Subject: line marking robot for sports fields

Hello,

We supply councils and clubs with ground care equipment. Marking a pitch by hand ties up two people for half a day. We want a battery robot that paints the lines of a grass field from RTK satellite positions, on a closed field, with one groundsman watching. We would take 300 a year. Parts and labour should stay under €5,000 each, without the receiver.

One fill of 14 kg of water-based paint (about 1.35 kg/L) should mark a football pitch, some 700 m of line, at 1 m/s. Lines are 60 to 130 mm wide and must lie within 20 mm of their place. On one side we need to paint with the line's centre 200 mm from a fence. The robot must not roll over the line it is painting. Between lines, the marking gear must clear the turf by 20 mm.

It should work three hours on a charge at 150 W average, at 25.6 V to suit our chargers, with a pack that changes without tools. The electronics need IP55.

Fields slope up to 8°. From full speed it must stop within 0.5 m, downhill too, and stay put without power. With a flat battery, one person must still be able to push it home. People will lean on it: allow 200 N, down or rearward, on whatever sticks out, and 100 N sideways at the receiver's foot.

It must pass a 900 mm gate and stand in a van bay 800 mm long and 1 m high, aerial up. Two people lift it empty, so 40 kg at most.

The receiver is ours: 152 mm across, 91 mm high, 5/8-11 thread underneath, 12 V, with a 258 mm whip aerial on top.

You are a sheet-metal and machining shop, so please stay with that. We can pay €10,000 for tooling in total, and your two fitters should be able to build it with hand tools.

Regards

## Design

**What one pitch asks for**

14 kg of paint at 1.35 kg/L is 10.4 L. At 1 m/s, 700 m takes 11.7 minutes, so the nozzle may use at most 0.89 L/min. I take a stock flat-fan tip of 0.8 L/min at 3 bar: 10.4 / 0.8 = 13 minutes, or 780 m.

For loads I count 50 kg full. On 8° the slope pulls with 50 × 9.81 × sin 8° = 68 N. Soft grass, at a rolling resistance of 0.1, adds 49 N.

**Where the nozzle goes**

A nozzle between the wheels would make a narrow, balanced machine. But the tyres reach 263 mm from the centre line, so the line could never come within 200 mm of a fence. The nozzle therefore hangs outside the left wheel, 388 mm out. The head's inner side then clears the tyre by about 6.5 mm, and its outermost point, the width knob, stands 143 mm beyond the nozzle.

Fore and aft, the nozzle sits 28.5 mm behind the axle and the receiver 5 mm ahead of it. A heading error of 1° then moves the paint sideways by only 33.5 × sin 1° = 0.6 mm. A head at the tail would multiply that error.

**Turning without tearing grass**

Four fixed wheels would drag their tyres sideways in every turn. A steered axle needs a steering drive and its linkage. Two driven wheels and a caster avoid both. The caster stands 430 mm behind the axle and 55 mm toward the head, whose weight it helps to carry.

Each wheel needs (68 + 49) × 0.145 / 2 = 8.5 N m. A flat 150 W motor of 0.48 N m with a 40:1 planetary gearbox gives 0.48 × 40 × 0.9 = 17 N m. At 75 rpm the 290 mm tyre runs at 1.14 m/s, governed to 1.

The wheel's middle lies 82 mm from the gearbox face, a poor load for a gearbox shaft. So a turned housing holds two 6203 bearings. With an estimated 192 N on the wheel, the outer one takes 192 × 46 / 18 = 490 N. A C45 axle joins gearbox and hub by keys.

**Stopping without pitching over**

Spring brakes of 0.25 N m on the motors give 10 N m a wheel, or 2 × 10 / 0.145 = 138 N at the ground. That holds 68 N of slope. More brake would be worse: with the empty centre of mass estimated 107 mm behind the axle and 223 mm high, the caster lifts at 36 × 9.81 × 107 / 223 × 0.145 / 2 = 12.3 N m a wheel. The battery lies behind the axle to help, and the driver limits braking to 10 N m as well.

A hand release on each brake, reached through the door, lets one person push the robot. Its switch keeps the drives off meanwhile.

**Sharp edges at any width**

The fan opens 95°. With the tip 28 to 80 mm above ground it covers 61 to 175 mm. Two rolling discs cut its edges. An M12 screw with opposed threads moves both, 3.5 mm of line width a turn, from 50 to 150 mm. The carriers slide on a guide rod 30 mm away, in bushes 35 mm long, which would jam only above a friction of 35 / (2 × 30) = 0.58.

The disc arms float through 22° to follow the turf. For travel, a self-locking actuator raises the whole width carriage, and the discs hang 25 mm clear. The nozzle stays on its fixed shelf and has its own height knob.

**A head that gets leaned on**

200 N rearward, 40 mm outside the nozzle, acts 242 mm from the chassis wall: 48 N m. The milled 6061 arm sees about 8 MPa at the pocket nearest the chassis. Taken between two rows of M6 screws 39 mm apart, each screw of a row carries 620 N. The 2.5 mm wall should not take that alone, so a 6 mm plate welded behind it carries the load along to the bulkhead and rear wall. The arm drops into a T slot and is held by one hand screw, so the head comes off for cleaning.

On its wheels alone the empty robot would tip: about the line from left wheel to trailing caster, 353 × 121 / 268 = 159 N pressing down on the hood, 60 mm outside the nozzle, are enough. At the receiver's foot, 505 mm up, 353 × 121 / (505 × 0.93) = 91 N toward the head do the same. So a foot of folded 6 mm plate is screwed to the arm's back. It ends 25 mm over the turf and 3 mm inside the knob's outer end, and its shoe is bent rearward to slide. With 200 N on the knob it carries (200 × 331 - 353 × 121) / 367 = 64 N. 200 N rearward on the shoe load the arm with 200 × 0.317 = 63 N m, or each socket screw of a row with 63 / (2 × 0.039) = 808 N; at its lower screw the plate sees 200 × 181 / 357 = 101 MPa.

**A dry tub and a wet tail**

Paint will be spilled at the filler. One common bay would need every unit sealed. Instead, the front tub is closed by a welded roof, a foam-sealed cover and a gasketed door, and holds battery and electronics. Pump, strainer and manifold stand in the raised tail, which drains. The tank lies above, in a cradle between two bulkheads.

**Three hundred a year, €10,000 of tools**

Moulded covers would use up the tooling money. Chassis panels, cover and head covers are laser-cut and folded 5052, which needs none. Steel of 1.5 mm would weigh 7.85 × 1.5 / (2.7 × 2.5) = 1.7 times as much as 2.5 mm aluminium, and would rust where the coating chips. Corners stand back 0.15 mm for welding.

Shafts, hubs and housings are turned, and arm and socket milled with radii that a cutter leaves. The tank is the exception: welding it from sheet would cost labour every time, so it is rotomoulded in HDPE, 3 mm thick, with 4 mm of room a side in the deck for moulding tolerance and heat. Its tool is the one to pay for.

Gearmotors, rims, tyres, caster, battery, pump, valves, actuator, lamp and safety relay are bought.

**Leads, hoses, building and service**

Leads to the tail pass a membrane plate in the bulkhead and dip behind it, so water runs away. The tank's two hoses plug in under the tail and come out with the tank. The head's hose and leads unplug at the chassis.

The stop button, a radio stop in the operator's hand and the safety edges, front and rear, act on a relay that needs no software. It cuts drives, brake current and paint. With the button alone, the operator would have to catch up with the robot to stop it. The radio's receiver stands on the deck, and also stops the robot when it loses the signal.

The 24 V plugs on the power board are each keyed to their own socket: a brake plugged in as the lamp could stay open after a stop.

The chassis is welded and coated first. Drive units are built on the bench and slid in from outside. Then come the paint circuit, electrics, cover, battery, door, tank, mast and head. In the head, the top plate has one round dowel hole and one slot; with two round ones, some plates would need fitting. The battery slides in behind the door and is locked by one captive knob.

**Check against the brief**

- Gate: met, 795 mm wide.
- Van bay: met, 709 mm long with the caster trailing, 854 mm to the aerial's tip.
- Mass: estimated 32.6 kg; a piece-by-piece sum gives 36.0 kg. Under 40 kg either way, to be weighed.
- One pitch a fill: met by calculation at 1 m/s, 780 m. On pitches steeper than 5° the downhill lines take a quarter more paint. With half of the 700 m downhill, that is paint for 350 + 350 × 1.25 = 788 m, 8 m more than one fill gives: for such pitches the tip must pass less than 0.79 L/min.
- Speed: met on the level; missed downhill above 5°, where the controller keeps to 0.8 m/s. On 8° the brakes need 50 × 1² / (2 × (138 − 68)) = 0.36 m from 1 m/s, but in an assumed 0.1 s before they bite, the robot rolls 0.11 m and gains 68 / 50 × 0.1 = 0.14 m/s, which makes nearly 0.6 m. From 0.8 m/s the same sum gives 0.4 m, which is to be tested. A stop by radio adds the radio's own delay: after 0.15 s in all, the robot has rolled 0.14 m and reached 1.0 m/s, and needs 50 × 1.0² / (2 × (138 − 68)) = 0.36 m more, together 0.5 m. So the radio may take no more than 0.05 s, which is to be tested too. The full 1 m/s stays missed. Will the buyer take 0.8 m/s there? If not, brakes and centre of mass must change.
- Line width: met, 50 to 150 mm.
- Fence: met, 143 mm. The wheels stay clear of the line, by 388 − 65 − 263 = 60 mm.
- Turf clearance: met, 25 mm under the discs and the foot, and at least 28 mm under the nozzle.
- Within 20 mm: to be tested, since it depends on receiver and turf. On an 8° side slope the receiver's foot leans 505 × sin 8° = 70 mm downhill, which the inertial sensor must correct.
- Three hours: 512 Wh / 150 W = 3.4 h; the average draw is to be tested.
- Battery: 25.6 V, changed without tools: met, if each spare pack has its own tongue and knob.
- Slope and stopping: the brakes hold 8°. Full speed is allowed down to 5°, where stopping takes 0.26 m plus reaction time, or 0.41 m in all with 0.1 s. Both are to be tested on wet grass.
- Pushing home: to be tested. Both releases free the wheels, but the gears' drag is unmeasured. A push bar of 20 mm square tube comes in the box; the model that follows shows only its sockets, and the bar is still to be drawn. Its two legs snap into sockets under the tail, run level to 540 mm behind the axle, and then slope up and back at 45°. Pushing along it also presses the tail down, since the line of push meets the ground 540 - 208 = 332 mm behind the axle. A level push 1 m up would lift the empty robot's caster at 36 × 9.81 × 107 / 1000 = 38 N.
- Leaning loads: strength met by calculation at arm and socket screws: 200 N rearward on the knob's end give the arm 14 of 240 MPa, and a screw 200 × 0.345 / (2 × 0.039) = 885 N of 9 kN. The foot's 101 MPa stand against 160. Socket plate, its welds and the lift rods are still to be calculated; mast foot, thin covers, lamp and width knob are to be tested. Pressing down on the head, stability is met by calculation once its foot is down. The worst place there is the shelf's front corner, 149 mm outside the line from left wheel to foot: 200 × 0.149 = 30 N m stand against 353 × 0.193 = 68 N m. 100 N at the receiver's foot make 100 × 0.505 × 0.66 = 33 N m about the same line. Pressing on the front safety edge makes 200 × 0.164 = 33 N m against 353 × 0.107 = 38 N m, too close on an estimate: the centre of mass must be measured. Rearward, stability is missed: 200 N at the lamp's top make 200 × 0.765 = 153 N m, against 353 × (0.39 − 0.107) = 100 N m with the caster turned forward. The tail needs a support on the turf more than 153 / 353 + 0.107 = 0.54 m behind the axle. How the head's foot stands on soft turf is to be tested.
- IP55: to be tested, for the dry bay only. Lamp, lift actuator, spray valve, safety edges and 4G antenna stand outside it without a rating, and must be ordered with IP55.
- Receiver: met, on its own thread and 12 V.
- Sheet metal and machining only: missed for the tank and the two circuit boards, which are made outside. Will the buyer allow these?
- Two fitters with hand tools: met for final assembly; the press fits need a bench press, so our workshop must do them beforehand.
- Tooling and €5,000: not costed. Quotes and our own hours must settle both before release. Folded sheet, stock drives and a single moulding tool serve them.

Weak spots: the safety edges give only 9 mm, so they end a push but not the first knock, and they cover neither tyres nor head. The operator must keep the robot in sight, with the radio stop in his hand. Still missed is a sensor that stops the robot short of a person, on the head's side too, but leaves out a fence 57 mm beyond the knob. Its kind, place and range, and how it tells a fence from a leg, are to be worked out; the model that follows doesn't have it, and can't be released without it. Sensor and radio stop both weigh on the €5,000. The margin between brake torque and caster lift is thin with an empty tank, so two skids under the tub's front catch the nose. They stand 35 mm over the turf and touch at 22° of pitch; going down 8°, the empty robot would go over at 37°. Their height is to be tested.

design.py (build123d, millimetres) builds the pieces and their assembly, and ends with product, the parts list, where each made piece names the folder of its shop programs. Part 1 of 5:

FILE: design.py
"""GNSS line marking robot. x: to the robot's left, y: rearward, z: up; the origin lies under the middle of the axle."""
import functools
import math

from build123d import *


# ---- Chassis
WALL, SKIN, TRAY_T = 2.5, 1.5, 2  # sheet of chassis, covers and trays
HALF, TAIL_HALF = 186, 141
FRONT, KINK, REAR = -135, 253, 479
FLOOR, TAIL_FLOOR, RIM = 99, 220, 300
SEAM = 0.15  # each sheet stands back so far at a welded corner
RAIL_W, RAIL_H, RAIL_WALL, RAIL_R = 12, 16, 1.5, 2
RAIL_Z = RIM - RAIL_H / 2
EDGE_DEPTH, EDGE_LEAD_X, EDGE_LEAD_D = 17, 110, 6  # safety edges
BULKHEAD_Y, REAR_BULKHEAD_Y = 70, 447
ROOF_Z, ROOF_FALL, SPILL_HALF = 283, 1, 172  # the dry bay's roof falls by a degree to a notch in the rear wall
BULB_H, BULB_GAP, BULB_LEG, BULB_LIP = 11, 7.5, 4.5, 3  # the bulkhead's seal is squeezed by a third into its gap to the cover
CABLE_SLOT_AT, CABLE_SLOT = (78, 303), (112, 22)
DRIVE_PLATE_T, DRIVE_PLATE_HALF, DRIVE_PLATE_Z = 6, 74, (48, 276)
DRAINS, DRAIN_D = [(0, y) for y in (-115, 232)], 8  # one-way valves in the dry bay's floor
TAIL_DRAINS, TAIL_DRAIN_D = [(75, y) for y in (266, 340)], 12  # on the right, the window for the tank's hoses drains the tail
SOCKET_PLATE_T, SOCKET_PLATE_Z = 6, (186, 268)
SKID_X, SKID_W, SKID_Y, SKID_Z, SKID_TOE = 110, 40, (-128, -70), 35, 12  # they touch at 22 degrees of pitch
PUSH_SOCKET_AT, PUSH_SOCKET_W, PUSH_SOCKET_WALL, PUSH_SOCKET_L = (122, 392), 25, 2, 80  # for the push bar's legs, 20 square

# ---- Door
DOOR_HALF, SILL, LINTEL, DOOR_GAP = 160, 186, 277, 1.5
JAMB_LAP, JAMB_W, SILL_LAP, SEAL_TAPE = 6, 18, 8, 5
DOOR_T, PACKER_T, DOOR_FOAM = 2, 1.5, 3  # the foam is squeezed to 2
FRAME_Y = FRONT + WALL + PACKER_T
HINGE_X, HINGE_SIZE, HINGE_PITCH, LEAF_T, KNUCKLE_D = 102, 44, 28, 4.5, 9
HINGE_Y, HINGE_Z, DOOR_SWING = FRONT - 5.5, SILL + 1, 150
LATCH_X, LATCH_Z, LATCH_SIZE, LATCH_THROW = 91, 250.5, 35, 8
STRIKE_Z, STRIKE_W, BOLT_LAP, BOLT_BEVEL = 266.5, 24, 2.5, 4.5  # the bolts catch behind tabs, and pass under the seal
LATCH_HOLES, LATCH_WINDOW, GASKET_T = [(x, z) for x in (-12, 12) for z in (-10, 10)], (14.6, 26.6), 1
PULL_Z, PULL_HOLES = 254, (-20, 20)

# ---- Cover and deck
SKIRT_GROW, DECK_GROW = 2, -8
SKIRT_Z, SHOULDER_Z, DECK = RIM + 1, 356, 384
DECK_T = 2
UNDER_DECK = DECK - DECK_T
COVER_FOAM, COVER_FOAM_W, SEAL_GAP, LEDGE_W = 12, 10, 8, 12  # behind the skirt; the foam keeps 25 to 40 % of squeeze within 0.8 each way
SEAL_END = BULKHEAD_Y - BULB_LIP
HAND_SCREWS, LUG_R, LUG_HOLE, RIM_BUSH_D, RIM_BUSH_SHANK = [(x, -116) for x in (-142, 142)], 11, 8, 14, 8  # they draw the cover down on to its bushes
COVER_SCREWS = [(x, y) for y in (-3, 461) for x in (-82, 82)]
POWER_AT, STOP_AT, PUCK_AT, SOUNDER_AT = (-135, -3), (133, -3), (135, -86), (0, -73)
RADIO_AT, RADIO_SIZE = (62, -90), (72, 54, 28)  # the radio stop's receiver, on a stud like the puck's
POWER_D, STOP_D, PUCK_STUD, SOUNDER_D = 25, 22, 12, 19
STOP_TRAVEL = 4
LAMP_AT, LAMP_FOOT_D, LAMP_FOOT_T, LAMP_PIVOT, LAMP_OFFSET, LAMP_LEAD_X = (-131, -86), 76, 6, 46, -14, 3
LAMP_D, LENS_Z, LENS_H = 66, 286, 42
LAMP_PCD, LAMP_ANGLES = 56, (70, 190, 310)
LAMP_HOLES = [(LAMP_PCD / 2 * math.cos(math.radians(a)), LAMP_PCD / 2 * math.sin(math.radians(a))) for a in LAMP_ANGLES]

# ---- Mast and receiver
MAST_AT = (0, -5)
MAST_FOOT_D, MAST_FOOT_W, MAST_FOOT_T, MAST_FOOT_BEVEL, MAST_SOCKET_D, MAST_SOCKET_H = 80, 44, 6, 1.5, 42, 65
MAST_HOLES = [(x, y) for x in (-28, 28) for y in (-14, 14)]
POST_D, POST_SEAT, POST_L, WING_Z = 26, 30, 71, 52
STUD_D, STUD_PITCH, STUD_L = 15.875, 25.4 / 11, 14  # 5/8-11 UNC survey thread
BRACKET_W, BRACKET_Y, BRACKET_H, BRACKET_TAIL, LIP_T = 62, (-29, 26, 78), 20, 8, 3
LIP_HOLES = [(-25, 13), (25, 13)]
BRACKET_BORE, LEAD_HOLE, LEAD_AT, LEAD_PLUG_L = 16, 12, (-21, 37), 36  # the receiver's lead, behind the post
BRACKET_Z = DECK + POST_SEAT + POST_L
RECEIVER_Z, RECEIVER_D, RECEIVER_H, WHIP_L = BRACKET_Z + BRACKET_H, 152, 91, 258

# ---- Tank
TANK_W, TANK_L, TANK_H, TANK_R, TANK_WALL = 266, 364, 167, 32, 3
TANK_Y, TANK_Z = 80, 345
TANK_GAP, TANK_PLAY = 4, 2.5  # a side, in the deck and between its stops: room for 1 % of moulding tolerance and for heat
TANK_CROWN = [((0, 0, 123), (1, 0, 123), (0, 182, 157)), ((0, 182, 157), (1, 182, 157), (0, 331, TANK_H))]
TANK_ROOF = [((58, 0, TANK_H), (58, TANK_L, TANK_H), (134, 0, 143))]
TANK_SHOULDER = [((134, 0, 105), (134, 142, 105), (104, 0, 126)), ((134, 142, 105), (134, 176, 141), (94, 132, 146))]
TANK_GROOVE = [((134, 206, 97), (134, 324, 97), (24, 246, 135)), ((134, 206, 97), (134, 194, 141), (24, 232, 158)),
               ((134, 326, 97), (24, 320, 97), (24, 328, TANK_H)), ((26, 0, 137), (26, TANK_L, 137), (20, 0, TANK_H))]
NECK_Y, NECK_D, NECK_BORE, NECK_PITCH, NECK_TOP, DISH_Z, DISH_R = 90, 89, 78, 4, 151, 119, 62
CAP_D, CAP_SKIRT_D, CAP_H, CAP_TOP, CAP_LOBES, CAP_THREAD = 116, 95, 31, 8, 6, 14
SUMP_W, SUMP_L, SUMP_DEPTH, SUMP_RUN = 190, 280, 18, 70
TANK_PORTS, PORT_D, BOSS_D, BOSS_H = [(0, TANK_L / 2 + y) for y in (-45, 45)], 20, 34, 9  # return and outlet, flush with the sump's floor
CRADLE_SCREWS = [(x, TANK_Z - 15) for x in (-100, 100)]
STIFFENER_SCREWS, STIFFENER_BEVEL, STIFFENER_SLOT = [(x, 352) for x in (-60, 60)], 18, 8  # in upright slots, tightened once the cover is down

# ---- Drive units
TYRE_D, TRACK, RIM_D, BEAD_D, RIM_W = 290, 468, 187, 172, 45
TYRE_BORE = 168  # the beads are stretched on to the rim
AXLE_Z = TYRE_D / 2
SPOKE_ANGLE, WHEEL_PCD = 40, 43
WHEEL_HOLES = [(WHEEL_PCD / 2 * math.cos(math.radians(a)), WHEEL_PCD / 2 * math.sin(math.radians(a))) for a in range(30, 360, 90)]
RATIO, GEAR_FACE, GEAR_SQUARE, GEAR_CORNER_D, GEAR_PILOT, GEAR_PCD, GEAR_SHAFT = 40, 152, 60, 80, 50, 70, 14  # 60 mm gearbox face
GEAR_HOLES = [(x * GEAR_PCD / 8 ** 0.5, y * GEAR_PCD / 8 ** 0.5) for x in (-1, 1) for y in (-1, 1)]
GEAR_L, MOTOR_L, BRAKE_L, ENCODER_L, MOTOR_D = 80, 38, 21, 10, 60  # two stages with their adapter, and a flat motor
BRAKE_X = GEAR_FACE - GEAR_L - MOTOR_L - BRAKE_L
RELEASE_D, RELEASE_L, RELEASE_RING, RELEASE_BOSS, RELEASE_BOSS_W = 54, 10, (36, 45.4), 29.5, 9  # the brake's hand release
RELEASE_REST, RELEASE_SWING, HANDLE_R, HANDLE_BALL, HANDLE_THREAD = 20, 30, 100, 16, 8  # at rest its handle lies under the battery's way
BEARING_BORE, BEARING_D, BEARING_W, SPACER_L = 17, 40, 12, 6  # 6203
BEARING_X = (182, 182 + BEARING_W + SPACER_L)
HUB_X = BEARING_X[1] + BEARING_W
FLANGE_X, FLANGE_D, FLANGE_T, NOSE_D, HOUSING_END = HALF + DRIVE_PLATE_T, 98, 8, 52, 223
FLANGE_HOLES = [(x, y) for x in (-41, 41) for y in (-15, 15)]
SEAL_BORE, SEAL_D, SEAL_W, CLIP_T = 28, 42, 7, 1.75
HUB_D, HUB_FLANGE, HUB_FACE, HUB_L = 58, 14, 26, 29
AXLE_X, AXLE_SOCKET_D, AXLE_SOCKET_DEPTH, AXLE_L = 156, 24, 23, 96
KEY_W, KEY_L, KEY_X, KEY_DEPTH, KEY_RISE, SOCKET_KEY_L = 5, 22, 226, 3, 2.3, 19  # DIN 6885
AXLE_SEAT, AXLE_END_D, AXLE_PITCH = BEARING_BORE + 0.01, BEARING_BORE - 0.02, 1  # k6 under the bearings, g6 under the hub
AXLE_THREAD = HUB_X + HUB_L - 0.5 - AXLE_X

# ---- Caster
CASTER_AT = (55, 430)  # far back and toward the head: the robot's weight then lies in the middle of its three wheels
CASTER_D, CASTER_H, CASTER_TRAIL, CASTER_T, BACKING_SIZE, BACKING_T = 150, 190, 40, 4, (104, 84), 5
CASTER_RISE = TAIL_FLOOR - CASTER_H
CASTER_HOLES = [(x, y) for x in (-40, 40) for y in (-30, 30)]

# ---- Battery and electrics
BATTERY_W, BATTERY_L, BATTERY_H, BATTERY_PLAY = 190, 220, 68, 1.5
BATTERY_X, BATTERY_Y, BATTERY_Z = -19, 26, SILL + SILL_LAP  # behind the axle and to the right: it weighs against braking and against the head
EAR_W, EAR_T, EAR_Z = 17, 3, 225
TRAY_HALF, TRAY_OUT, PLATE_Y, PLATE_Z = 134, 153, (-103, BULKHEAD_Y - 3), 274
BATTERY_PINS, BATTERY_PIN_D, BATTERY_PIN_L = [(BATTERY_X + s * (BATTERY_W / 2 + 10), EAR_Z) for s in (-1, 1)], 8, 10
BATTERY_KNOB_AT, TONGUE_W, TONGUE_H, RETAINER_D, RETAINER_H = (-90, -108), 44, 28, 8, 10  # the knob stands just behind the door
BATTERY_SCREWS = [(BATTERY_KNOB_AT[0] + x, BATTERY_Z + 18) for x in (-12, 12)]
REACH_AT, REACH_SIZE = (0, -43), (96, 150)  # opening in the tray for a hand at the brakes' handles
PLATE_SCREWS = [(x, y) for x in (-144.5, 144.5) for y in (-80, 50)]
PLATE_TOP, STANDOFF_L, BOARD_T = PLATE_Z + TRAY_T, 10, 1.6
BOARD_Z = PLATE_Z + STANDOFF_L
UNITS = {"driver": ((-70, 28, PLATE_TOP), (104, 64, 30)), "computer": ((-96, -57, PLATE_TOP), (64, 66, 26)), "relay": ((71, -59, PLATE_TOP), (36, 64, 50)),
         "contactor": ((114, -57, PLATE_TOP), (36, 48, 44)), "fuses": ((112, -82, BATTERY_Z), (28, 56, 30))}
CONTROL_AT, CONTROL_SIZE, POWER_BOARD_AT, POWER_SIZE, BOARD_INSET = (-4, -57), (100, 72), (62, 22), (140, 76), 4.5
POWER_PLUGS = {"supply": (53, -30), "coil": (40, -30), "brake": (26, -30), "relay": (10, -30), "switch": (-4, -30), "sounder": (-15, -30), "link": (-34, -30), "computer": (-53, -30),
               "lamp": (-48, 30), "pump": (-26, 30), "return": (-6, 30), "spray": (22, 30), "lift": (46, 30)}
CONTROL_PLUGS = {"link": (8, 29), "can": (-12, 29), "receiver": (-30, 29), "computer": (-28, -29), "relay": (24, -29)}
ENTRIES = {"edge": (70, 3), "charge": (122, 5), **{name: (POWER_BOARD_AT[0] + POWER_PLUGS[name][0], 4) for name in ("pump", "return", "spray", "lift")}}  # x and size of the wet bay's leads
CHARGE_AT = (70, 260)

# ---- Paint circuit, in the tail
G14, G14_PITCH = 13.157, 25.4 / 19  # G1/4 ports
PUMP_AT, PUMP_FEET = (0, 330), [(x, y) for x in (-38, 38) for y in (-55, 5)]
MANIFOLD_AT, MANIFOLD_SIZE, GALLERY_D, GALLERY_L = (122, 316), (108, 30, 36), 9, 97
MANIFOLD_IN, MANIFOLD_FLUSH, MANIFOLD_OUT, MANIFOLD_SCREWS = 20, 2, 38, [(-34, 11), (20, -11), (20, 11)]
HEAD_PLUG_AT = (156, 300)
TANK_COUPLINGS, COUPLING_D = [(-140, 305), (-152, 272)], 20  # suction and return; they are parted by hand under the tail
HOSE_WINDOW_AT, HOSE_WINDOW = (-74, 291), (36, 58)  # the tank's two hoses pass it with their plugs on
STRAINER_L, BOWL_D, BOWL_SPAN, BOWL_HOLE = 60, 36, (16, 78), 44  # the strainer's bowl hangs through the tail's floor

# ---- Spray head; x from the nozzle's centre line unless a name says otherwise
HEAD_X, HOOD_HALF, HOOD_Y, HOOD_Z = 388, 118, (121, 242.5), (100, 265)
SHELF_Y, SHELF_Z, SHELF_X, LIP_Z, INNER_HEM = 31, 219, 106, 172, 113
APRON_X, APRON_SEAM = 104.5, 0.5
BUFFER_HALF, BUFFER_T, BUFFER_H, BUFFER_DROP = 85, 12, 16, 4  # behind the shelf's lip
BOX_X, BOX_Y, BOX_H = (-77, 37), (166, 260), 67
HOOD_SCREWS = [(-27, 150), (27, 150), (-85, 168), (-85, 224), (46, 168), (46, 224)]
SHELF_SCREWS = [(x, y) for x in (-36, 36) for y in (-20.5, 31.5)]
ARM_Y, ARM_W, ARM_Z, ARM_END, TOP_PLATE_T = 228, 30, 192, 57, 5
ARM_TOP = HOOD_Z[1] - SKIN
ARM_STEP, ARM_STEP_X = ARM_TOP - TOP_PLATE_T, -113
SOCKET_T, ROOT_T, JAW, SOCKET_FLOOR, SOCKET_EAR, SLOT_PLAY = 13, 17, 12, 18, 22, 0.1
SLOT_LEAD, SLOT_R = 2.5, 2  # lead-in of slot and root, and the radius at the jaws' feet
T_SCREW_AT, T_SCREW_L = (34, -7), 88  # from the middle of the socket's back; it passes through the arm into the socket's floor
SOCKET_HOLES = [(y, z) for y in (-39, 0) for z in (9, 60)]  # from the middle of the slot's floor
ROOT_X = HALF + SOCKET_T - HEAD_X
BACK_SCREWS = [(x, z) for x in (-88, 46) for z in (206, 244)]
FOOT_X, FOOT_Z, FOOT_T, FOOT_L = (90, 140), 25, 6, 30  # the outer two of those screws hold the foot as well
HOSE_PORT, LEAD_PORT, CLIP_RISE = (96, 226), (72, 226), 11
LIFT_X, LIFT_Y, LIFT_RANGE, LIFT_BODY, LIFT_HOLE_PITCH = -20, 192, (-20, 25), (42, 55), 31  # actuator
LIFT_HOLES = [(LIFT_X + x * LIFT_HOLE_PITCH / 2, LIFT_Y + y * LIFT_HOLE_PITCH / 2) for x in (-1, 1) for y in (-1, 1)]
RODS_X, ROD_D, ROD_L, ROD_SEAT, BUSH_WALL, BUSH_L = (LIFT_X - 35, LIFT_X + 35), 10, 120, 3, 1, 15
TOP_PLATE_SCREWS, TOP_PLATE_DOWELS = ([(LIFT_X + x, ARM_Y) for x in xs] for xs in ((-17, 17), (0, 50)))
DOWEL_L, DOWEL_SLIP, TOP_DOWEL_DEPTH, CHEEK_DOWEL_DEPTH = 12, 0.03, 8, 6
DOWEL_SLOT, WIDE_CLEAR = (4, 3.1), 4.8  # the bridge's inner end leaves the cheek 0.4 each way along the guide rod
SCREW_Y, SCREW_Z, SCREW_D, SCREW_PITCH, JOURNAL_D = 151, 139, 12, 1.75, 8
CHEEK_X, CHEEK_T, CHEEK_Y, CHEEK_Z, CHEEK_HOLES = 105, 8, (-11, 43), (-12, 17), (14, 37)
BRIDGE_Z, BRIDGE_T = SCREW_Z + CHEEK_Z[1], 8
GUIDE_OFFSET, GUIDE_D, GUIDE_HOLE, GUIDE_BUSH_L = 30, 12, 16, 35  # the bush would lock only at a friction of 0.58
SPIGOT_D, SPIGOT_L, TIE_THREAD = 7, 5, 14.5  # the guide rod's ends
LINE_WIDTH, WIDTH_RANGE, WIDTH_KNOB_X = 112, (50, 150), 123
DISC_D, DISC_T, DISC_PCD, DISC_HUB_D, DISC_HUB_T = 140, 3, 24, 32, 7
DISC_HOLES = [(DISC_PCD / 2 * math.cos(math.radians(a)), DISC_PCD / 2 * math.sin(math.radians(a))) for a in range(60, 360, 90)]
LINK_L, LINK_T, LINK_EYE, LINK_W, LINK_X = 137, 15, 15, 22, 11  # disc arms; LINK_X from the disc's inner face
LINK_DROP = math.degrees(math.asin((SCREW_Z - DISC_D / 2) / LINK_L))
DISC_Y = SCREW_Y - LINK_L * math.cos(math.radians(LINK_DROP))
SMALL_BORE, SMALL_D, SMALL_W, SMALL_SEAT = 8, 22, 7, 21.99  # 608 in an M7 seat
SMALL_CLIP_T, SMALL_GROOVE = 1, (23, 1.1)  # DIN 472 22
NUT_D, NUT_X, NUT_L, NUT_FLANGE, NUT_THREAD, CARRIER_T = 18, -5, 34, 3.8, 18, 12
STOP_R, STOP_PIN, STOP_HOLE = 21, 6, 14  # the pin ends the arm's float both ways
FLOAT = 4 * math.degrees(math.asin((STOP_HOLE - STOP_PIN) / 4 / STOP_R))  # with the lift down, the discs follow the ground 20 down and 29 up
STOP_ANGLE = math.radians(LINK_DROP - FLOAT / 2)
STOP_XY = (-STOP_R * math.cos(STOP_ANGLE), -STOP_R * math.sin(STOP_ANGLE))
STEM_Y, STEM_Z, STEM_D, STEM_L, SPINDLE_L, STEM_FLAT, STEM_FLAT_L, NOZZLE_TRAVEL = 65, 45, 14, 133, 65, 5, 28, 52
GUIDE_Z, GUIDE_SIDE, GUIDE_FLANGE_T, KEY_PIN_Z = 158, 34, 5, 166  # nozzle guide
KNOB_D, KNOB_H, KNOB_HUB_D, KNOB_HUB_H, KNOB_NECK_D, KNOB_NECK_L, KNOB_PIN, KNOB_THREAD_Z = 42, 13, 25, 14, 21, 14, 10, 12
KNOB_HOLE_WAY = Vector(-1, 1, 0).normalized()
VALVE_Y, VALVE_Z, VALVE_SIDE, VALVE_H, VALVE_HOLES = 28.5, 46, 26, 38, (6, 20)

PITCH = {3: 0.5, 4: 0.7, 5: 0.8, 6: 1, 8: 1.25, 12: 1.75}
CLEAR = {3: 3.4, 4: 4.5, 5: 5.5, 6: 6.6, 8: 9}
SUNK = {4: 8.96, 5: 11.2}  # ISO 10642 heads
CLINCH = {3: (4.2, 6.3, 1.5), 4: (5.4, 7.9, 2), 5: (6.4, 8.7, 2), 6: (8.7, 11, 4)}  # hole, body, height
SERRATION = 0.09  # by which the shank of a press-in bush is larger than its hole
X, Y, Z = Vector(1, 0, 0), Vector(0, 1, 0), Vector(0, 0, 1)
O = Vector(0, 0, 0)
ON = (Align.CENTER, Align.CENTER, Align.MIN)
ADD, CUT, KEEP = Mode.ADD, Mode.SUBTRACT, Mode.INTERSECT


# ---------------------------------------------------------------- Features

def at(point, way=Z, across=None):
    """A place whose z axis points along way."""
    return Plane(origin=tuple(point), z_dir=way, x_dir=across).location


def on_z(points, z, origin=(0, 0)):
    return [(origin[0] + x, origin[1] + y, z) for x, y in points]


def on_y(points, y):
    return [(x, y, z) for x, z in points]


def block(x, y, z, mode=ADD):
    with Locations((sum(x) / 2, sum(y) / 2, sum(z) / 2)):
        Box(abs(x[1] - x[0]), abs(y[1] - y[0]), abs(z[1] - z[0]), mode=mode)


def both(half):
    return -half, half


def boss(points, way, d, length, mode=ADD):
    with Locations(*[at(p, way) for p in points]):
        Cylinder(d / 2, length, align=ON, mode=mode)


def bore(points, way, d, depth):
    boss(points, way, d, depth, CUT)


def tap(points, way, d, depth, pitch=None):
    """A blind thread, drilled three pitches deeper."""
    pitch = pitch or PITCH[d]
    bore(points, way, d, depth)
    bore(points, way, round(d - pitch, 1), depth + 3 * pitch)


def ream(points, way, d, depth):
    """A blind dowel hole; the dowel stops on the step to the drilled hole."""
    bore(points, way, d, depth)
    bore(points, way, d - 0.2, depth + 1.5)
    lead_in(points, way, d, d + 0.6)


def lead_in(points, way, d, mouth):
    """A 90 degree countersink from mouth down to d."""
    with Locations(*[at(p, way) for p in points]):
        Cone(mouth / 2, d / 2, (mouth - d) / 2, align=ON, mode=CUT)


def hexagon(point, way, flats, length, mode=ADD):
    with BuildSketch(Plane(origin=tuple(point), z_dir=way)) as outline:
        RegularPolygon(flats / 2, 6, major_radius=False)
    extrude(outline.sketch, length, mode=mode)


def profile(points, plane=Plane.XZ):
    """A closed outline as a face; on XZ it is the half section (r, z) of a round piece."""
    face = Face(Wire.make_polygon([plane.from_local_coords(p) for p in points]))
    return face if face.normal_at().dot(plane.z_dir) > 0 else -face


def window(plane, centre, size, r, depth):
    with BuildSketch(plane) as outline:
        with Locations(centre):
            RectangleRounded(*size, r)
    extrude(outline.sketch, depth, both=True, mode=CUT)


def edge_faces(shape):
    faces = {}
    for face in shape.faces():
        for edge in face.edges():
            faces.setdefault(edge, []).append(face)
    return faces


def creases(shape):
    """The edges that are still sharp."""
    return [e for e, f in edge_faces(shape).items() if len(f) == 2 and f[0].normal_at(e @ 0.5).get_angle(f[1].normal_at(e @ 0.5)) > 3]


def inset(corners, amounts):
    """A counter-clockwise outline with each side moved inward."""
    lines = []
    for a, b, amount in zip(corners, corners[1:] + corners[:1], amounts):
        along = (Vector(b) - Vector(a)).normalized()
        lines.append((Vector(a) + Z.cross(along) * amount, along))
    return [p + u * ((q - p).cross(v).Z / u.cross(v).Z) for (p, u), (q, v) in zip(lines[-1:] + lines, lines)]


def plan(grow, z=0):
    """The chassis seen from above, grown all round."""
    corners = [(-HALF, FRONT), (HALF, FRONT), (HALF, KINK), (TAIL_HALF, REAR), (-TAIL_HALF, REAR), (-HALF, KINK)]
    return [p + Z * z for p in inset(corners, [-grow] * 6)]


def facet_x(x, y, z):
    return [(x, y[0], z[0]), (x, y[1], z[0]), (x, y[1], z[1]), (x, y[0], z[1])]


def facet_y(x, y, z):
    return [(x[0], y, z[0]), (x[1], y, z[0]), (x[1], y, z[1]), (x[0], y, z[1])]


def facet_z(x, y, z):
    return [(x[0], y[0], z), (x[1], y[0], z), (x[1], y[1], z), (x[0], y[1], z)]


def folded(t, metal, facets, relief=0):
    """Sheet of thickness t folded to facets, with inside radius t (5 t at shallow bends). The first facet is the base, its metal on the side `metal`.
    Each other one is bent from the first that it shares an edge with; the remaining shared edges are corner seams."""
    facets = [[Vector(p) for p in f] for f in facets]
    sides = lambda f: list(zip(f, f[1:] + f[:1]))
    normal = lambda f: sum((a.cross(b) for a, b in sides(f)), Vector()).normalized()

    def shared(f, g):
        for i, (a, b) in enumerate(sides(f)):
            u = (b - a).normalized()
            for j, (c, d) in enumerate(sides(g)):
                reach = sorted(((c - a).dot(u), (d - a).dot(u)))
                if max((c - a).cross(u).length, (d - a).cross(u).length) < 1e-4 and min(reach[1], (b - a).length) - max(reach[0], 0) > t:
                    return i, j, (d - c).dot(u) > 0

    if normal(facets[0]).dot(metal) < 0:
        facets[0].reverse()
    back, bends = [[0] * len(f) for f in facets], []
    for k in range(1, len(facets)):
        neighbours = [n for n in range(k) if shared(facets[n], facets[k])]
        if shared(facets[neighbours[0]], facets[k])[2]:
            facets[k].reverse()
        for n in neighbours:
            i, j, _ = shared(facets[n], facets[k])
            a, b = sides(facets[n])[i]
            angle = normal(facets[n]).get_signed_angle(normal(facets[k]), a - b)
            slope, r = math.tan(math.radians(abs(angle)) / 2), t if abs(angle) > 30 else 5 * t
            back[n][i] = back[k][j] = t * slope + SEAM if n != neighbours[0] else (r + t if angle > 0 else r) * slope
            if n == neighbours[0]:
                bends.append((n, i, k, j, angle, r))
    walls = []
    for f, amounts in zip(facets, back):
        plane = Plane(f[0], x_dir=f[1] - f[0], z_dir=normal(f))
        walls.append([plane.from_local_coords(p) for p in inset([plane.to_local_coords(p) for p in f], amounts)])
    solids = [Solid.extrude(Face(Wire.make_polygon(w)), normal(w) * t) for w in walls]
    for n, i, k, j, angle, r in bends:
        (a, b), (d, c), up = sides(walls[n])[i], sides(walls[k])[j], normal(walls[n])
        u = (b - a).normalized()
        least = relief if n == 0 else 0
        a, b = a + u * max(least, (c - a).dot(u)), b + u * min(-least, (d - b).dot(u))
        axis = Axis(a + up * (r + t), -u) if angle > 0 else Axis(a - up * r, u)
        solids.append(Solid.revolve(Face(Wire.make_polygon([a, b, b + up * t, a + up * t])), abs(angle), axis))
    return solids[0].fuse(*solids[1:], tol=1e-5).clean()


# ---------------------------------------------------------------- Chassis

def make_tub():
    """Floor and four walls; the corners are TIG-welded."""
    x, y, z = both(HALF), (FRONT, KINK), (FLOOR, RIM)
    with BuildPart() as tub:
        add(folded(WALL, Z, [facet_z(x, y, FLOOR), facet_y(x, FRONT, z), facet_y(x, KINK, z), facet_x(HALF, y, z), facet_x(-HALF, y, z)]))
        window(Plane.XZ.offset(-FRONT), (0, (SILL + LINTEL) / 2), (2 * DOOR_HALF, LINTEL - SILL), 1, WALL + 1)
        bore([(s * HINGE_X + dx, FRONT, HINGE_Z - HINGE_PITCH / 2) for s in (-1, 1) for dx in both(HINGE_PITCH / 2)], Y, CLINCH[4][0], WALL)
        bore([(EDGE_LEAD_X, FRONT, RAIL_Z)], Y, EDGE_LEAD_D, WALL)
        window(Plane.YZ, (0, AXLE_Z), (GEAR_SQUARE + 3, GEAR_SQUARE + 3), 3, HALF + 1)
        bore([(-HALF, dy, AXLE_Z + dz) for dy, dz in FLANGE_HOLES], X, CLINCH[6][0], 2 * HALF)
        bore([(HALF, ARM_Y + dy, ARM_Z + dz) for dy, dz in SOCKET_HOLES], -X, CLEAR[6], WALL)
        window(Plane.XZ.offset(-KINK), (0, RIM), (2 * SPILL_HALF, 2 * (RIM - ROOF_Z)), 3, WALL + 1)  # the roof spills into the tail
        bore(on_z(DRAINS, FLOOR), Z, DRAIN_D, WALL)
    return tub.part


def make_tail():
    """The raised, narrowing rear of the chassis."""
    low, high = plan(0, TAIL_FLOOR), plan(0, RIM)
    butt = (low[3] - low[2]).normalized() * 0.55
    shift = [butt, O, O, Vector(-butt.X, butt.Y)]
    low_s, high_s = ([p + s for p, s in zip(ring[2:], shift)] for ring in (low, high))
    with BuildPart() as tail:
        add(folded(WALL, Z, [low[2:], *([low_s[k], low_s[k + 1], high_s[k + 1], high_s[k]] for k in (1, 0, 2))]))
        bore(on_z(CASTER_HOLES, TAIL_FLOOR, CASTER_AT), Z, CLEAR[8], WALL)
        bore(on_z(TAIL_DRAINS, TAIL_FLOOR), Z, TAIL_DRAIN_D, WALL)
        bore(on_z(TANK_COUPLINGS, TAIL_FLOOR), Z, COUPLING_D + 0.2, WALL)
        window(Plane.XY.offset(TAIL_FLOOR), HOSE_WINDOW_AT, HOSE_WINDOW, 10, WALL + 1)
        bore(on_z([(-PUMP_HALF - STRAINER_L / 2, PUMP_PORT_Y)], TAIL_FLOOR, PUMP_AT), Z, BOWL_HOLE, WALL)
        for points, d in (([(0, -MANIFOLD_FLUSH), (0, -MANIFOLD_OUT)], 22), ([(z, -x) for x, z in MANIFOLD_SCREWS], CLEAR[4])):
            bore(on_z(points, TAIL_FLOOR, MANIFOLD_AT), Z, d, WALL)
        bore(on_z([HEAD_PLUG_AT], TAIL_FLOOR), Z, 16.2, WALL)
        bore(on_z(PUMP_FEET, TAIL_FLOOR, PUMP_AT), Z, 4, WALL)
        bore(on_y([CHARGE_AT], REAR), -Y, 20.2, WALL)
        bore([(EDGE_LEAD_X, REAR, RAIL_Z)], -Y, EDGE_LEAD_D, WALL)
    return tail.part


def rail_sizes(side):
    """Length on the centre line, and the two mitres, of the rail along that side of the plan."""
    ring = plan(RAIL_W / 2)
    before, along, after = (ring[(side + k + 1) % 6] - ring[(side + k) % 6] for k in (-1, 0, 1))
    return along.length, before.get_angle(along) / 2, along.get_angle(after) / 2


def rail(side, lead=None):
    length, start, end = rail_sizes(side)
    with BuildPart() as tube:
        with BuildSketch(Plane.YZ.offset(-RAIL_W)):
            RectangleRounded(RAIL_W, RAIL_H, RAIL_R)
            RectangleRounded(RAIL_W - 2 * RAIL_WALL, RAIL_H - 2 * RAIL_WALL, RAIL_R - RAIL_WALL, mode=CUT)
        extrude(amount=length + 2 * RAIL_W)
        split(bisect_by=Plane(O, z_dir=X.rotate(Axis.Z, start)))
        split(bisect_by=Plane(X * length, z_dir=-X.rotate(Axis.Z, -end)))
        if lead:
            bore([(length / 2 + lead, -RAIL_W / 2, 0)], Y, EDGE_LEAD_D, RAIL_W)  # safety edge's lead, and the vent for welding
    return tube.part


def make_front_rail():
    return rail(0, EDGE_LEAD_X)


def make_side_rail():
    return rail(1)


def make_tail_rail():
    return rail(2)


def make_rear_rail():
    return rail(3, -EDGE_LEAD_X)


def make_drive_plate():
    """Doubler on the side wall; z is its thickness, the origin lies on the axle."""
    low, high = (z - AXLE_Z for z in DRIVE_PLATE_Z)
    with BuildPart() as plate:
        with BuildSketch():
            with Locations((0, (low + high) / 2)):
                RectangleRounded(2 * DRIVE_PLATE_HALF, high - low, 4)
            Rectangle(GEAR_SQUARE + 0.6, GEAR_SQUARE + 0.6, mode=CUT)
            with Locations((0, 90)):
                RectangleRounded(100, 50, 12, mode=CUT)
        extrude(amount=DRIVE_PLATE_T)
        bore(on_z(FLANGE_HOLES, 0), Z, CLEAR[6], DRIVE_PLATE_T)
    return plate.part


def make_socket_plate():
    """Leads the head's weight and knocks from the side wall into bulkhead and rear wall."""
    wall = HALF - WALL
    with BuildPart() as plate:
        block((wall - SOCKET_PLATE_T, wall), (BULKHEAD_Y + WALL + SEAM, KINK - WALL - SEAM), SOCKET_PLATE_Z)
        bore([(wall, ARM_Y + dy, ARM_Z + dz) for dy, dz in SOCKET_HOLES], -X, CLINCH[6][0], SOCKET_PLATE_T)
    return plate.part


def under_cover(gap, r, y):
    """The cover's section at y, from the rim up, drawn in by gap."""
    half = [(HALF + SKIRT_GROW, RIM), (HALF + SKIRT_GROW, SHOULDER_Z), (HALF + DECK_GROW, DECK)]
    with BuildSketch(Plane.XZ.offset(-y)) as section:
        Polygon(*inset(half + [(-x, z) for x, z in half[::-1]], [DECK_T + gap] * 5 + [0]), align=None)
        fillet([v for v in section.vertices() if v.Y > RIM + 1], r)
    return section.sketch


def make_bulkhead():
    """Above the roof it is the dry bay's rear wall, and follows the cover; below, the battery passes through it."""
    inner, low, face = HALF - WALL, FLOOR + WALL, Plane.XZ.offset(-BULKHEAD_Y)
    half, way = [(inner - 3, low), (inner, low + 3), (inner, RIM)], BATTERY_H + BATTERY_PLAY
    with BuildPart() as wall:
        extrude(profile(half + [(-x, z) for x, z in half[::-1]], face), -WALL)
        extrude(under_cover(BULB_GAP, 3, BULKHEAD_Y), WALL, dir=Y)
        window(face, CABLE_SLOT_AT, CABLE_SLOT, 9, WALL + 1)
        window(face, (BATTERY_X, BATTERY_Z + way / 2), (BATTERY_W + 2 * BATTERY_PLAY, way), 2, WALL + 1)
        for x in both(80):
            window(face, (x, AXLE_Z), (140, 56), 15, WALL + 1)
        bore(on_y(CRADLE_SCREWS, BULKHEAD_Y), Y, CLEAR[5], WALL)
        with BuildSketch(face):
            with Locations(*STIFFENER_SCREWS):
                SlotOverall(STIFFENER_SLOT, CLEAR[5], rotation=90)
        extrude(amount=-WALL, mode=CUT)
        bore(on_y(BATTERY_PINS, BULKHEAD_Y), Y, CLINCH[5][0], WALL)
    return wall.part


def make_roof():
    """Shuts the tub behind the bulkhead; the origin is the middle of its upper rear edge."""
    with BuildPart() as roof:
        block(both(HALF - WALL), (BULKHEAD_Y + 2 * WALL - KINK + 0.05, 0), (-SKIN, 0))
    return roof.part


def make_battery_shelf():
    """Carries the battery between bulkhead and rear wall."""
    x, y, low = [BATTERY_X + s * (BATTERY_W / 2 + BATTERY_PLAY + TRAY_T) for s in (-1, 1)], (BULKHEAD_Y + WALL, KINK - WALL), BATTERY_Z - TRAY_T
    with BuildPart() as shelf:
        add(folded(TRAY_T, Z, [facet_z(x, y, low), *(facet_x(side, y, (low, low + 20)) for side in x)]))
        window(Plane.XY.offset(low), (BATTERY_X, sum(y) / 2), (140, 120), 15, TRAY_T + 1)
    return shelf.part


def make_rear_bulkhead():
    """Stands behind the tank and on the caster's plate, and takes the cover's rear screws."""
    half, y = 130, REAR_BULKHEAD_Y
    with BuildPart() as wall:
        add(folded(WALL, Y, [facet_y(both(half), y, (TAIL_FLOOR + WALL, UNDER_DECK)), facet_z(both(half - 20), (y, y + 21.5), UNDER_DECK)]))
        window(Plane.XZ.offset(-y), (0, 275), (236, 66), 12, WALL + 1)
        block([CASTER_AT[0] + x for x in both(BACKING_SIZE[0] / 2 + 0.5)], (y, y + WALL), (TAIL_FLOOR, TAIL_FLOOR + WALL + BACKING_T), CUT)
        bore(on_y(CRADLE_SCREWS, y), Y, CLEAR[5], WALL)
        bore(on_z(COVER_SCREWS[2:], UNDER_DECK), -Z, CLINCH[4][0], WALL)
    return wall.part


def make_battery_tray():
    """The battery slides in over it; it carries the fuses behind the door, and the board plate overhead."""
    low, y = BATTERY_Z - TRAY_T, (PLATE_Y[0] + 5, PLATE_Y[1] - 3)
    facets = [facet_z(both(TRAY_HALF), (FRAME_Y + TRAY_T, BULKHEAD_Y), low)]
    for s in (-1, 1):
        out = (s * TRAY_HALF, s * TRAY_OUT)
        facets += [facet_x(out[0], y, (low, PLATE_Z - TRAY_T)), facet_z(out, y, PLATE_Z - TRAY_T)]
    with BuildPart() as tray:
        add(folded(TRAY_T, Z, facets))
        bore(on_z(PLATE_SCREWS, PLATE_Z), -Z, CLINCH[4][0], 2 * TRAY_T)
        bore(unit_screws("fuses"), -Z, CLINCH[4][0], TRAY_T)
        bore(on_z([BATTERY_KNOB_AT], low), Z, CLINCH[5][0], TRAY_T)
        window(Plane.XY.offset(low), REACH_AT, REACH_SIZE, 15, TRAY_T + 1)
        window(Plane.YZ.offset(TRAY_HALF), (-5, 232), (90, 52), 12, TRAY_T + 1)  # way for the fuse block's leads
    return tray.part


def make_battery_tongue():
    """Stays on the battery, and reaches to the door: its knob locks the pack to the tray, and draws it out."""
    x, y = [BATTERY_KNOB_AT[0] + dx for dx in both(TONGUE_W / 2)], (BATTERY_KNOB_AT[1] - 14, BATTERY_Y)
    with BuildPart() as tongue:
        add(folded(TRAY_T, Z, [facet_z(x, y, BATTERY_Z), facet_y(x, BATTERY_Y, (BATTERY_Z, BATTERY_Z + TONGUE_H))]))
        fillet(tongue.edges().filter_by(Axis.Z).group_by(Axis.Y)[0], 10)
        bore(on_y(BATTERY_SCREWS, BATTERY_Y), -Y, CLEAR[5], TRAY_T)
        bore(on_z([BATTERY_KNOB_AT], BATTERY_Z), Z, RETAINER_D, TRAY_T)
    return tongue.part


def rim_strip(outer, inner, end, z):
    """A flat U round the dry bay, back as far as end; its edges lie so far inside the chassis' outline, and z is its span."""
    with BuildPart() as strip:
        block(both(HALF - outer), (FRONT + outer, end), z)
        block(both(HALF - inner), (FRONT + inner, end), z, CUT)
    return strip.part


def seal_seat(outer, end, z, hole):
    """One of the two faces that squeeze the cover's seal, with a lug for each hand screw."""
    with BuildPart() as seat:
        add(rim_strip(outer, LEDGE_W, end, z))
        chamfer(seat.edges().filter_by(Axis.Z).group_by(Axis.Y)[0], 1)  # room for the corner's weld
        with BuildSketch(Plane.XY.offset(z[0])):
            with Locations(*HAND_SCREWS):
                Circle(LUG_R)
                Rectangle(2 * LUG_R, LUG_R, align=(Align.CENTER, Align.MAX))
        extrude(amount=z[1] - z[0])
        bore(on_z(HAND_SCREWS, z[0]), Z, hole, z[1] - z[0])
    return seat.part


def make_rim_ledge():
    """Widens the tub's rim for the seal, and is dressed flat with it."""
    return seal_seat(WALL, BULKHEAD_Y, (RIM - WALL, RIM), LUG_HOLE)


def make_cover_flange():
    """Carries the seal inside the skirt; it is welded in on a fixture that sets its height under the deck."""
    return seal_seat(DECK_T - SKIRT_GROW, SEAL_END, (RIM + SEAL_GAP, RIM + SEAL_GAP + DECK_T), RIM_BUSH_SHANK)


DOORWAY = (both(DOOR_HALF - JAMB_LAP), (SILL + SILL_LAP, LINTEL - JAMB_LAP))
JAMB = (both(DOOR_HALF - JAMB_LAP + JAMB_W), (SILL - SILL_LAP, LINTEL + SILL_LAP))


def closed_frame(outside, inside, y):
    """Outside and inside are each (x, z) spans."""
    with BuildPart() as frame:
        block(outside[0], y, outside[1])
        block(inside[0], y, inside[1], CUT)
    return frame.part


def make_door_packer():
    """Sets the door frame back by the room that the seal needs."""
    return closed_frame(JAMB, (both(DOOR_HALF), (SILL, LINTEL)), (FRONT + WALL, FRAME_Y))


def make_door_frame():
    """The door shuts against it all round, and the latches catch behind its tabs."""
    y = (FRAME_Y, FRAME_Y + TRAY_T)
    with BuildPart() as frame:
        add(closed_frame(JAMB, DOORWAY, y))
        for x in both(LATCH_X):
            block((x - STRIKE_W / 2, x + STRIKE_W / 2), y, (STRIKE_Z, LINTEL))
        fillet([e for e in frame.edges().filter_by(Axis.Y) if abs(e.center().Z - STRIKE_Z) < 0.01], 2)
    return frame.part


def make_door():
    with BuildPart() as door:
        block(both(DOOR_HALF - DOOR_GAP), (FRONT, FRONT + DOOR_T), (SILL + 2, LINTEL - DOOR_GAP))
        fillet(door.edges().filter_by(Axis.Y), 1)
        for x in both(LATCH_X):
            window(Plane.XZ.offset(-FRONT), (x, LATCH_Z), LATCH_WINDOW, 1, DOOR_T + 1)
            bore([(x + dx, FRONT, LATCH_Z + dz) for dx, dz in LATCH_HOLES], Y, CLINCH[3][0], DOOR_T)
        bore([(s * HINGE_X + dx, FRONT, HINGE_Z + HINGE_PITCH / 2) for s in (-1, 1) for dx in both(HINGE_PITCH / 2)], Y, CLINCH[4][0], DOOR_T)
        bore([(x, FRONT, PULL_Z) for x in PULL_HOLES], Y, CLEAR[4], DOOR_T)
    return door.part


def make_cover():
    """Deck, six bevels and six skirts from one blank; the seams are welded and ground."""
    deck, shoulder, hem = plan(DECK_GROW, DECK), plan(SKIRT_GROW, SHOULDER_Z), plan(SKIRT_GROW, SKIRT_Z)
    band = lambda a, b: [[a[k - 1], a[k], b[k], b[k - 1]] for k in range(6)]
    with BuildPart() as cover:
        add(folded(DECK_T, -Z, [deck, *band(deck, shoulder), *band(shoulder, hem)], relief=0.8))
        window(Plane.XY.offset(DECK), (0, TANK_Y + TANK_L / 2), (TANK_W + 2 * TANK_GAP, TANK_L + 2 * TANK_GAP), TANK_R + TANK_GAP, DECK_T + 0.5)
        for points, d in ((COVER_SCREWS, CLEAR[4]), ([POWER_AT], POWER_D + 0.3), ([STOP_AT], STOP_D + 0.3), ([PUCK_AT, RADIO_AT], PUCK_STUD + 0.3), ([SOUNDER_AT], SOUNDER_D + 0.3)):
            bore(on_z(points, DECK), -Z, d, DECK_T)
        bore(on_z(MAST_HOLES, DECK, MAST_AT), -Z, CLEAR[5], DECK_T)
        bore(on_z([LEAD_AT], DECK, MAST_AT), -Z, 12.3, DECK_T)
        bore(on_z(LAMP_HOLES, DECK, LAMP_AT), -Z, CLINCH[4][0], DECK_T)
        bore(on_z([(LAMP_LEAD_X, 0)], DECK, LAMP_AT), -Z, 10, DECK_T)
    return cover.part


def make_mast_stiffener():
    """Under the deck: takes the screws of mast and cover; its bevel clears the bulkhead's seal."""
    x, y, z = both(95), BULKHEAD_Y - STIFFENER_BEVEL, UNDER_DECK - STIFFENER_BEVEL
    bevel = [(x[0], y, UNDER_DECK), (x[1], y, UNDER_DECK), (x[1], BULKHEAD_Y, z), (x[0], BULKHEAD_Y, z)]
    with BuildPart() as angle:
        add(folded(WALL, -Z, [facet_z(x, (-32, y), UNDER_DECK), bevel, facet_y(x, BULKHEAD_Y, (z - 24, z))]))
        bore(on_z(MAST_HOLES, UNDER_DECK, MAST_AT), -Z, CLINCH[5][0], WALL)
        bore(on_z(COVER_SCREWS[:2], UNDER_DECK), -Z, CLINCH[4][0], WALL)
        bore(on_z([LEAD_AT], UNDER_DECK, MAST_AT), -Z, 25, WALL)
        bore(on_y(STIFFENER_SCREWS, BULKHEAD_Y), -Y, CLINCH[5][0], WALL)
    return angle.part

def make_cradle():
    """Frame under the tank, between the bulkheads. Its lips locate the tank; with the tank out, a hand reaches pump and valves through it."""
    x, y = both(TANK_W / 2 + TANK_PLAY), (BULKHEAD_Y + WALL, REAR_BULKHEAD_Y)
    with BuildPart() as pan:
        add(folded(TRAY_T, -Z, [facet_z(x, y, TANK_Z), *(facet_y(both(120), end, (TANK_Z - 26, TANK_Z)) for end in y),
                                *(facet_x(side, (y[0] + 35, y[1] - 45), (TANK_Z, TANK_Z + 22)) for side in x)]))
        for end, way in zip(y, (Y, -Y)):
            bore(on_y(CRADLE_SCREWS, end), way, CLINCH[5][0], TRAY_T)
        window(Plane.XY.offset(TANK_Z), (0, TANK_Y + TANK_L / 2), (SUMP_W + 16, SUMP_L + 16), 40, TRAY_T + 1)
    return pan.part


def make_caster_plate():
    """Welded to the tail's floor, it leads the caster's load into the rear bulkhead."""
    with BuildPart() as plate:
        with BuildSketch():
            RectangleRounded(*BACKING_SIZE, 8)
            with Locations(*CASTER_HOLES):
                Circle(CLEAR[8] / 2, mode=CUT)
        extrude(amount=BACKING_T)
    return plate.part


def make_caster_spacer():
    """Makes up the stock caster's height."""
    return ring(CLEAR[8], 20, CASTER_RISE)


def make_skid():
    """Welded under the tub's floor, it catches the nose; its toe is turned up to slide."""
    x, (front, back), toe = both(SKID_W / 2), SKID_Y, SKID_Z + SKID_TOE
    heel = front + SKID_TOE
    ramp = [(x[0], heel, SKID_Z), (x[1], heel, SKID_Z), (x[1], front, toe), (x[0], front, toe)]
    with BuildPart() as skid:
        add(folded(WALL, Z, [facet_z(x, (heel, back), SKID_Z), ramp, facet_y(x, front, (toe, FLOOR)), facet_y(x, back, (SKID_Z, FLOOR))]))
    return skid.part


def make_push_socket():
    """Takes one leg of the push bar, whose sprung button snaps into the hole."""
    inside = PUSH_SOCKET_W - 2 * PUSH_SOCKET_WALL
    with BuildPart() as tube:
        with BuildSketch(Plane.XZ):
            RectangleRounded(PUSH_SOCKET_W, PUSH_SOCKET_W, 2.5)
            RectangleRounded(inside, inside, 0.5, mode=CUT)
        extrude(amount=-PUSH_SOCKET_L)
        bore([(0, PUSH_SOCKET_L - 20, -PUSH_SOCKET_W / 2)], Z, 8, PUSH_SOCKET_WALL)
    return tube.part


def board_holes(size):
    return [(x, y) for x in both(size[0] / 2 - BOARD_INSET) for y in both(size[1] / 2 - BOARD_INSET)]


def unit_holes(name):
    """A cased unit has a lug at its front and one at its back; the driver has one at each side."""
    return [(0, y) for y in both(UNITS[name][1][1] / 2 + 5)] if name != "driver" else [(x, 0) for x in both(UNITS[name][1][0] / 2 + 5)]


def unit_screws(*names):
    return [p for name in names for p in on_z(unit_holes(name), UNITS[name][0][2], UNITS[name][0])]


STANDOFFS = on_z(board_holes(CONTROL_SIZE), PLATE_Z, CONTROL_AT) + on_z(board_holes(POWER_SIZE), PLATE_Z, POWER_BOARD_AT)


def make_board_plate():
    """Carries the electrics and spreads their heat."""
    with BuildPart() as plate:
        block(both(TRAY_OUT), PLATE_Y, (PLATE_Z, PLATE_TOP))
        fillet(plate.edges().filter_by(Axis.Z), 4)
        bore(on_z(PLATE_SCREWS, PLATE_Z), Z, CLEAR[4], TRAY_T)
        bore(unit_screws("driver", "computer", "relay", "contactor"), -Z, CLINCH[4][0], TRAY_T)
        bore(STANDOFFS, Z, CLINCH[3][0], TRAY_T)
    return plate.part


def board(size):
    with BuildPart() as pcb:
        with BuildSketch():
            Rectangle(*size)
            with Locations(*board_holes(size)):
                Circle(1.6, mode=CUT)
        extrude(amount=BOARD_T)
    return pcb.part


def make_control_board():
    """Microcontroller, inertial sensor, CAN and RS-232."""
    return board(CONTROL_SIZE)


def make_power_board():
    """Converters, and the switches of pump, valves, lamp, sounder, contactor, brakes and lift."""
    return board(POWER_SIZE)


# ---------------------------------------------------------------- Drive unit (z along the axle, outward

def housing_blank():
    """The bearing housing as turned. z = 0 is the gearbox's face. Both bearings share one H7 bore; the seal stops on a shoulder of its own."""
    seat, flange, end, clip = (x - GEAR_FACE for x in (BEARING_X[0], FLANGE_X, HOUSING_END, HUB_X))
    r, seal, pilot = BEARING_D / 2, SEAL_D / 2, GEAR_PILOT / 2
    with BuildPart() as blank:
        revolve(profile([(pilot + 0.5, 0), (GEAR_CORNER_D / 2, 0), (GEAR_CORNER_D / 2, flange), (FLANGE_D / 2, flange), (FLANGE_D / 2, flange + FLANGE_T - 1),
                         (FLANGE_D / 2 - 1, flange + FLANGE_T), (NOSE_D / 2, flange + FLANGE_T), (NOSE_D / 2, end - 1), (NOSE_D / 2 - 1, end), (seal + 0.5, end), (seal, end - 1),
                         (seal, end - SEAL_W), (r + 0.3, end - SEAL_W), (r, end - SEAL_W - 0.6), (r, seat), (r - 3, seat), (r - 3, 3.5), (pilot, 3.5), (pilot, 0.5)]), Axis.Z)
        bore([(0, 0, clip)], Z, 42.5, 2)  # groove for DIN 472 40
    return blank.part


def make_bearing_housing():
    flange = FLANGE_X - GEAR_FACE
    with BuildPart() as housing:
        add(housing_blank())
        with BuildSketch():
            Rectangle(FLANGE_D, FLANGE_D)
            Rectangle(GEAR_SQUARE, GEAR_SQUARE, mode=CUT)
        extrude(amount=flange, mode=CUT)
        tap(on_z(GEAR_HOLES, 0), Z, 5, 14)
        bore(on_z(FLANGE_HOLES, flange), Z, CLEAR[6], FLANGE_T)
    return housing.part


def make_axle():
    """z = 0 is the mouth of the socket for the gearbox's shaft."""
    shoulder, hub, thread, seat, r = BEARING_X[0] - AXLE_X, HUB_X - AXLE_X, AXLE_THREAD, AXLE_SEAT / 2, AXLE_END_D / 2
    with BuildPart() as axle:
        revolve(profile([(0, 0), (AXLE_SOCKET_D / 2 - 0.5, 0), (AXLE_SOCKET_D / 2, 0.5), (AXLE_SOCKET_D / 2, shoulder), (seat, shoulder), (seat, hub), (r, hub), (r, thread - 0.8), (r - 0.8, thread),
                         (5.1, thread), (5.1, thread + 2.5), (6, thread + 2.5), (6, AXLE_L - 1), (5, AXLE_L), (0, AXLE_L)]), Axis.Z)
        bore([O], Z, GEAR_SHAFT + 0.02, AXLE_SOCKET_DEPTH)
        lead_in([O], Z, GEAR_SHAFT, GEAR_SHAFT + 1)
        block((0, GEAR_SHAFT / 2 + KEY_RISE), both(KEY_W / 2), (0, SOCKET_KEY_L), CUT)
        bore([(AXLE_SOCKET_D / 2, 0, SOCKET_KEY_L)], -X, 6, AXLE_SOCKET_D / 2)  # room for the broach's chips
        with BuildSketch(Plane.YZ.offset(BEARING_BORE / 2 - KEY_DEPTH)):
            with Locations((0, KEY_X - AXLE_X)):
                SlotOverall(KEY_L, KEY_W, rotation=90)
        extrude(amount=4, mode=CUT)
    return axle.part


def make_wheel_hub():
    """z = 0 bears on the outer bearing's inner ring; the lip seal runs on the nose."""
    r, nose = BEARING_BORE / 2, SEAL_BORE / 2
    with BuildPart() as hub:
        revolve(profile([(r + 0.3, 0), (12, 0), (12, 0.5), (nose, 2.5), (nose, HUB_FLANGE), (HUB_D / 2, HUB_FLANGE), (HUB_D / 2, HUB_FACE - 0.5), (HUB_D / 2 - 0.5, HUB_FACE),
                         (nose - 0.03, HUB_FACE), (nose - 0.03, HUB_L - 0.5), (nose - 0.53, HUB_L), (r, HUB_L), (r, 0.3)]), Axis.Z)
        block((0, BEARING_BORE / 2 + KEY_RISE), both(KEY_W / 2), (0, HUB_L), CUT)
        bore(on_z(WHEEL_HOLES, HUB_FLANGE), Z, 6, HUB_FACE - HUB_FLANGE)
    return hub.part


def ring(inside, outside, length):
    with BuildPart() as sleeve:
        boss([O], Z, outside, length)
        bore([O], Z, inside, length)
    return sleeve.part


def make_inner_spacer():
    with BuildPart() as spacer:
        add(ring(BEARING_BORE + 0.2, 23, SPACER_L))
        for z, way in ((0, Z), (SPACER_L, -Z)):
            lead_in([(0, 0, z)], way, BEARING_BORE + 0.2, BEARING_BORE + 1.8)
    return spacer.part
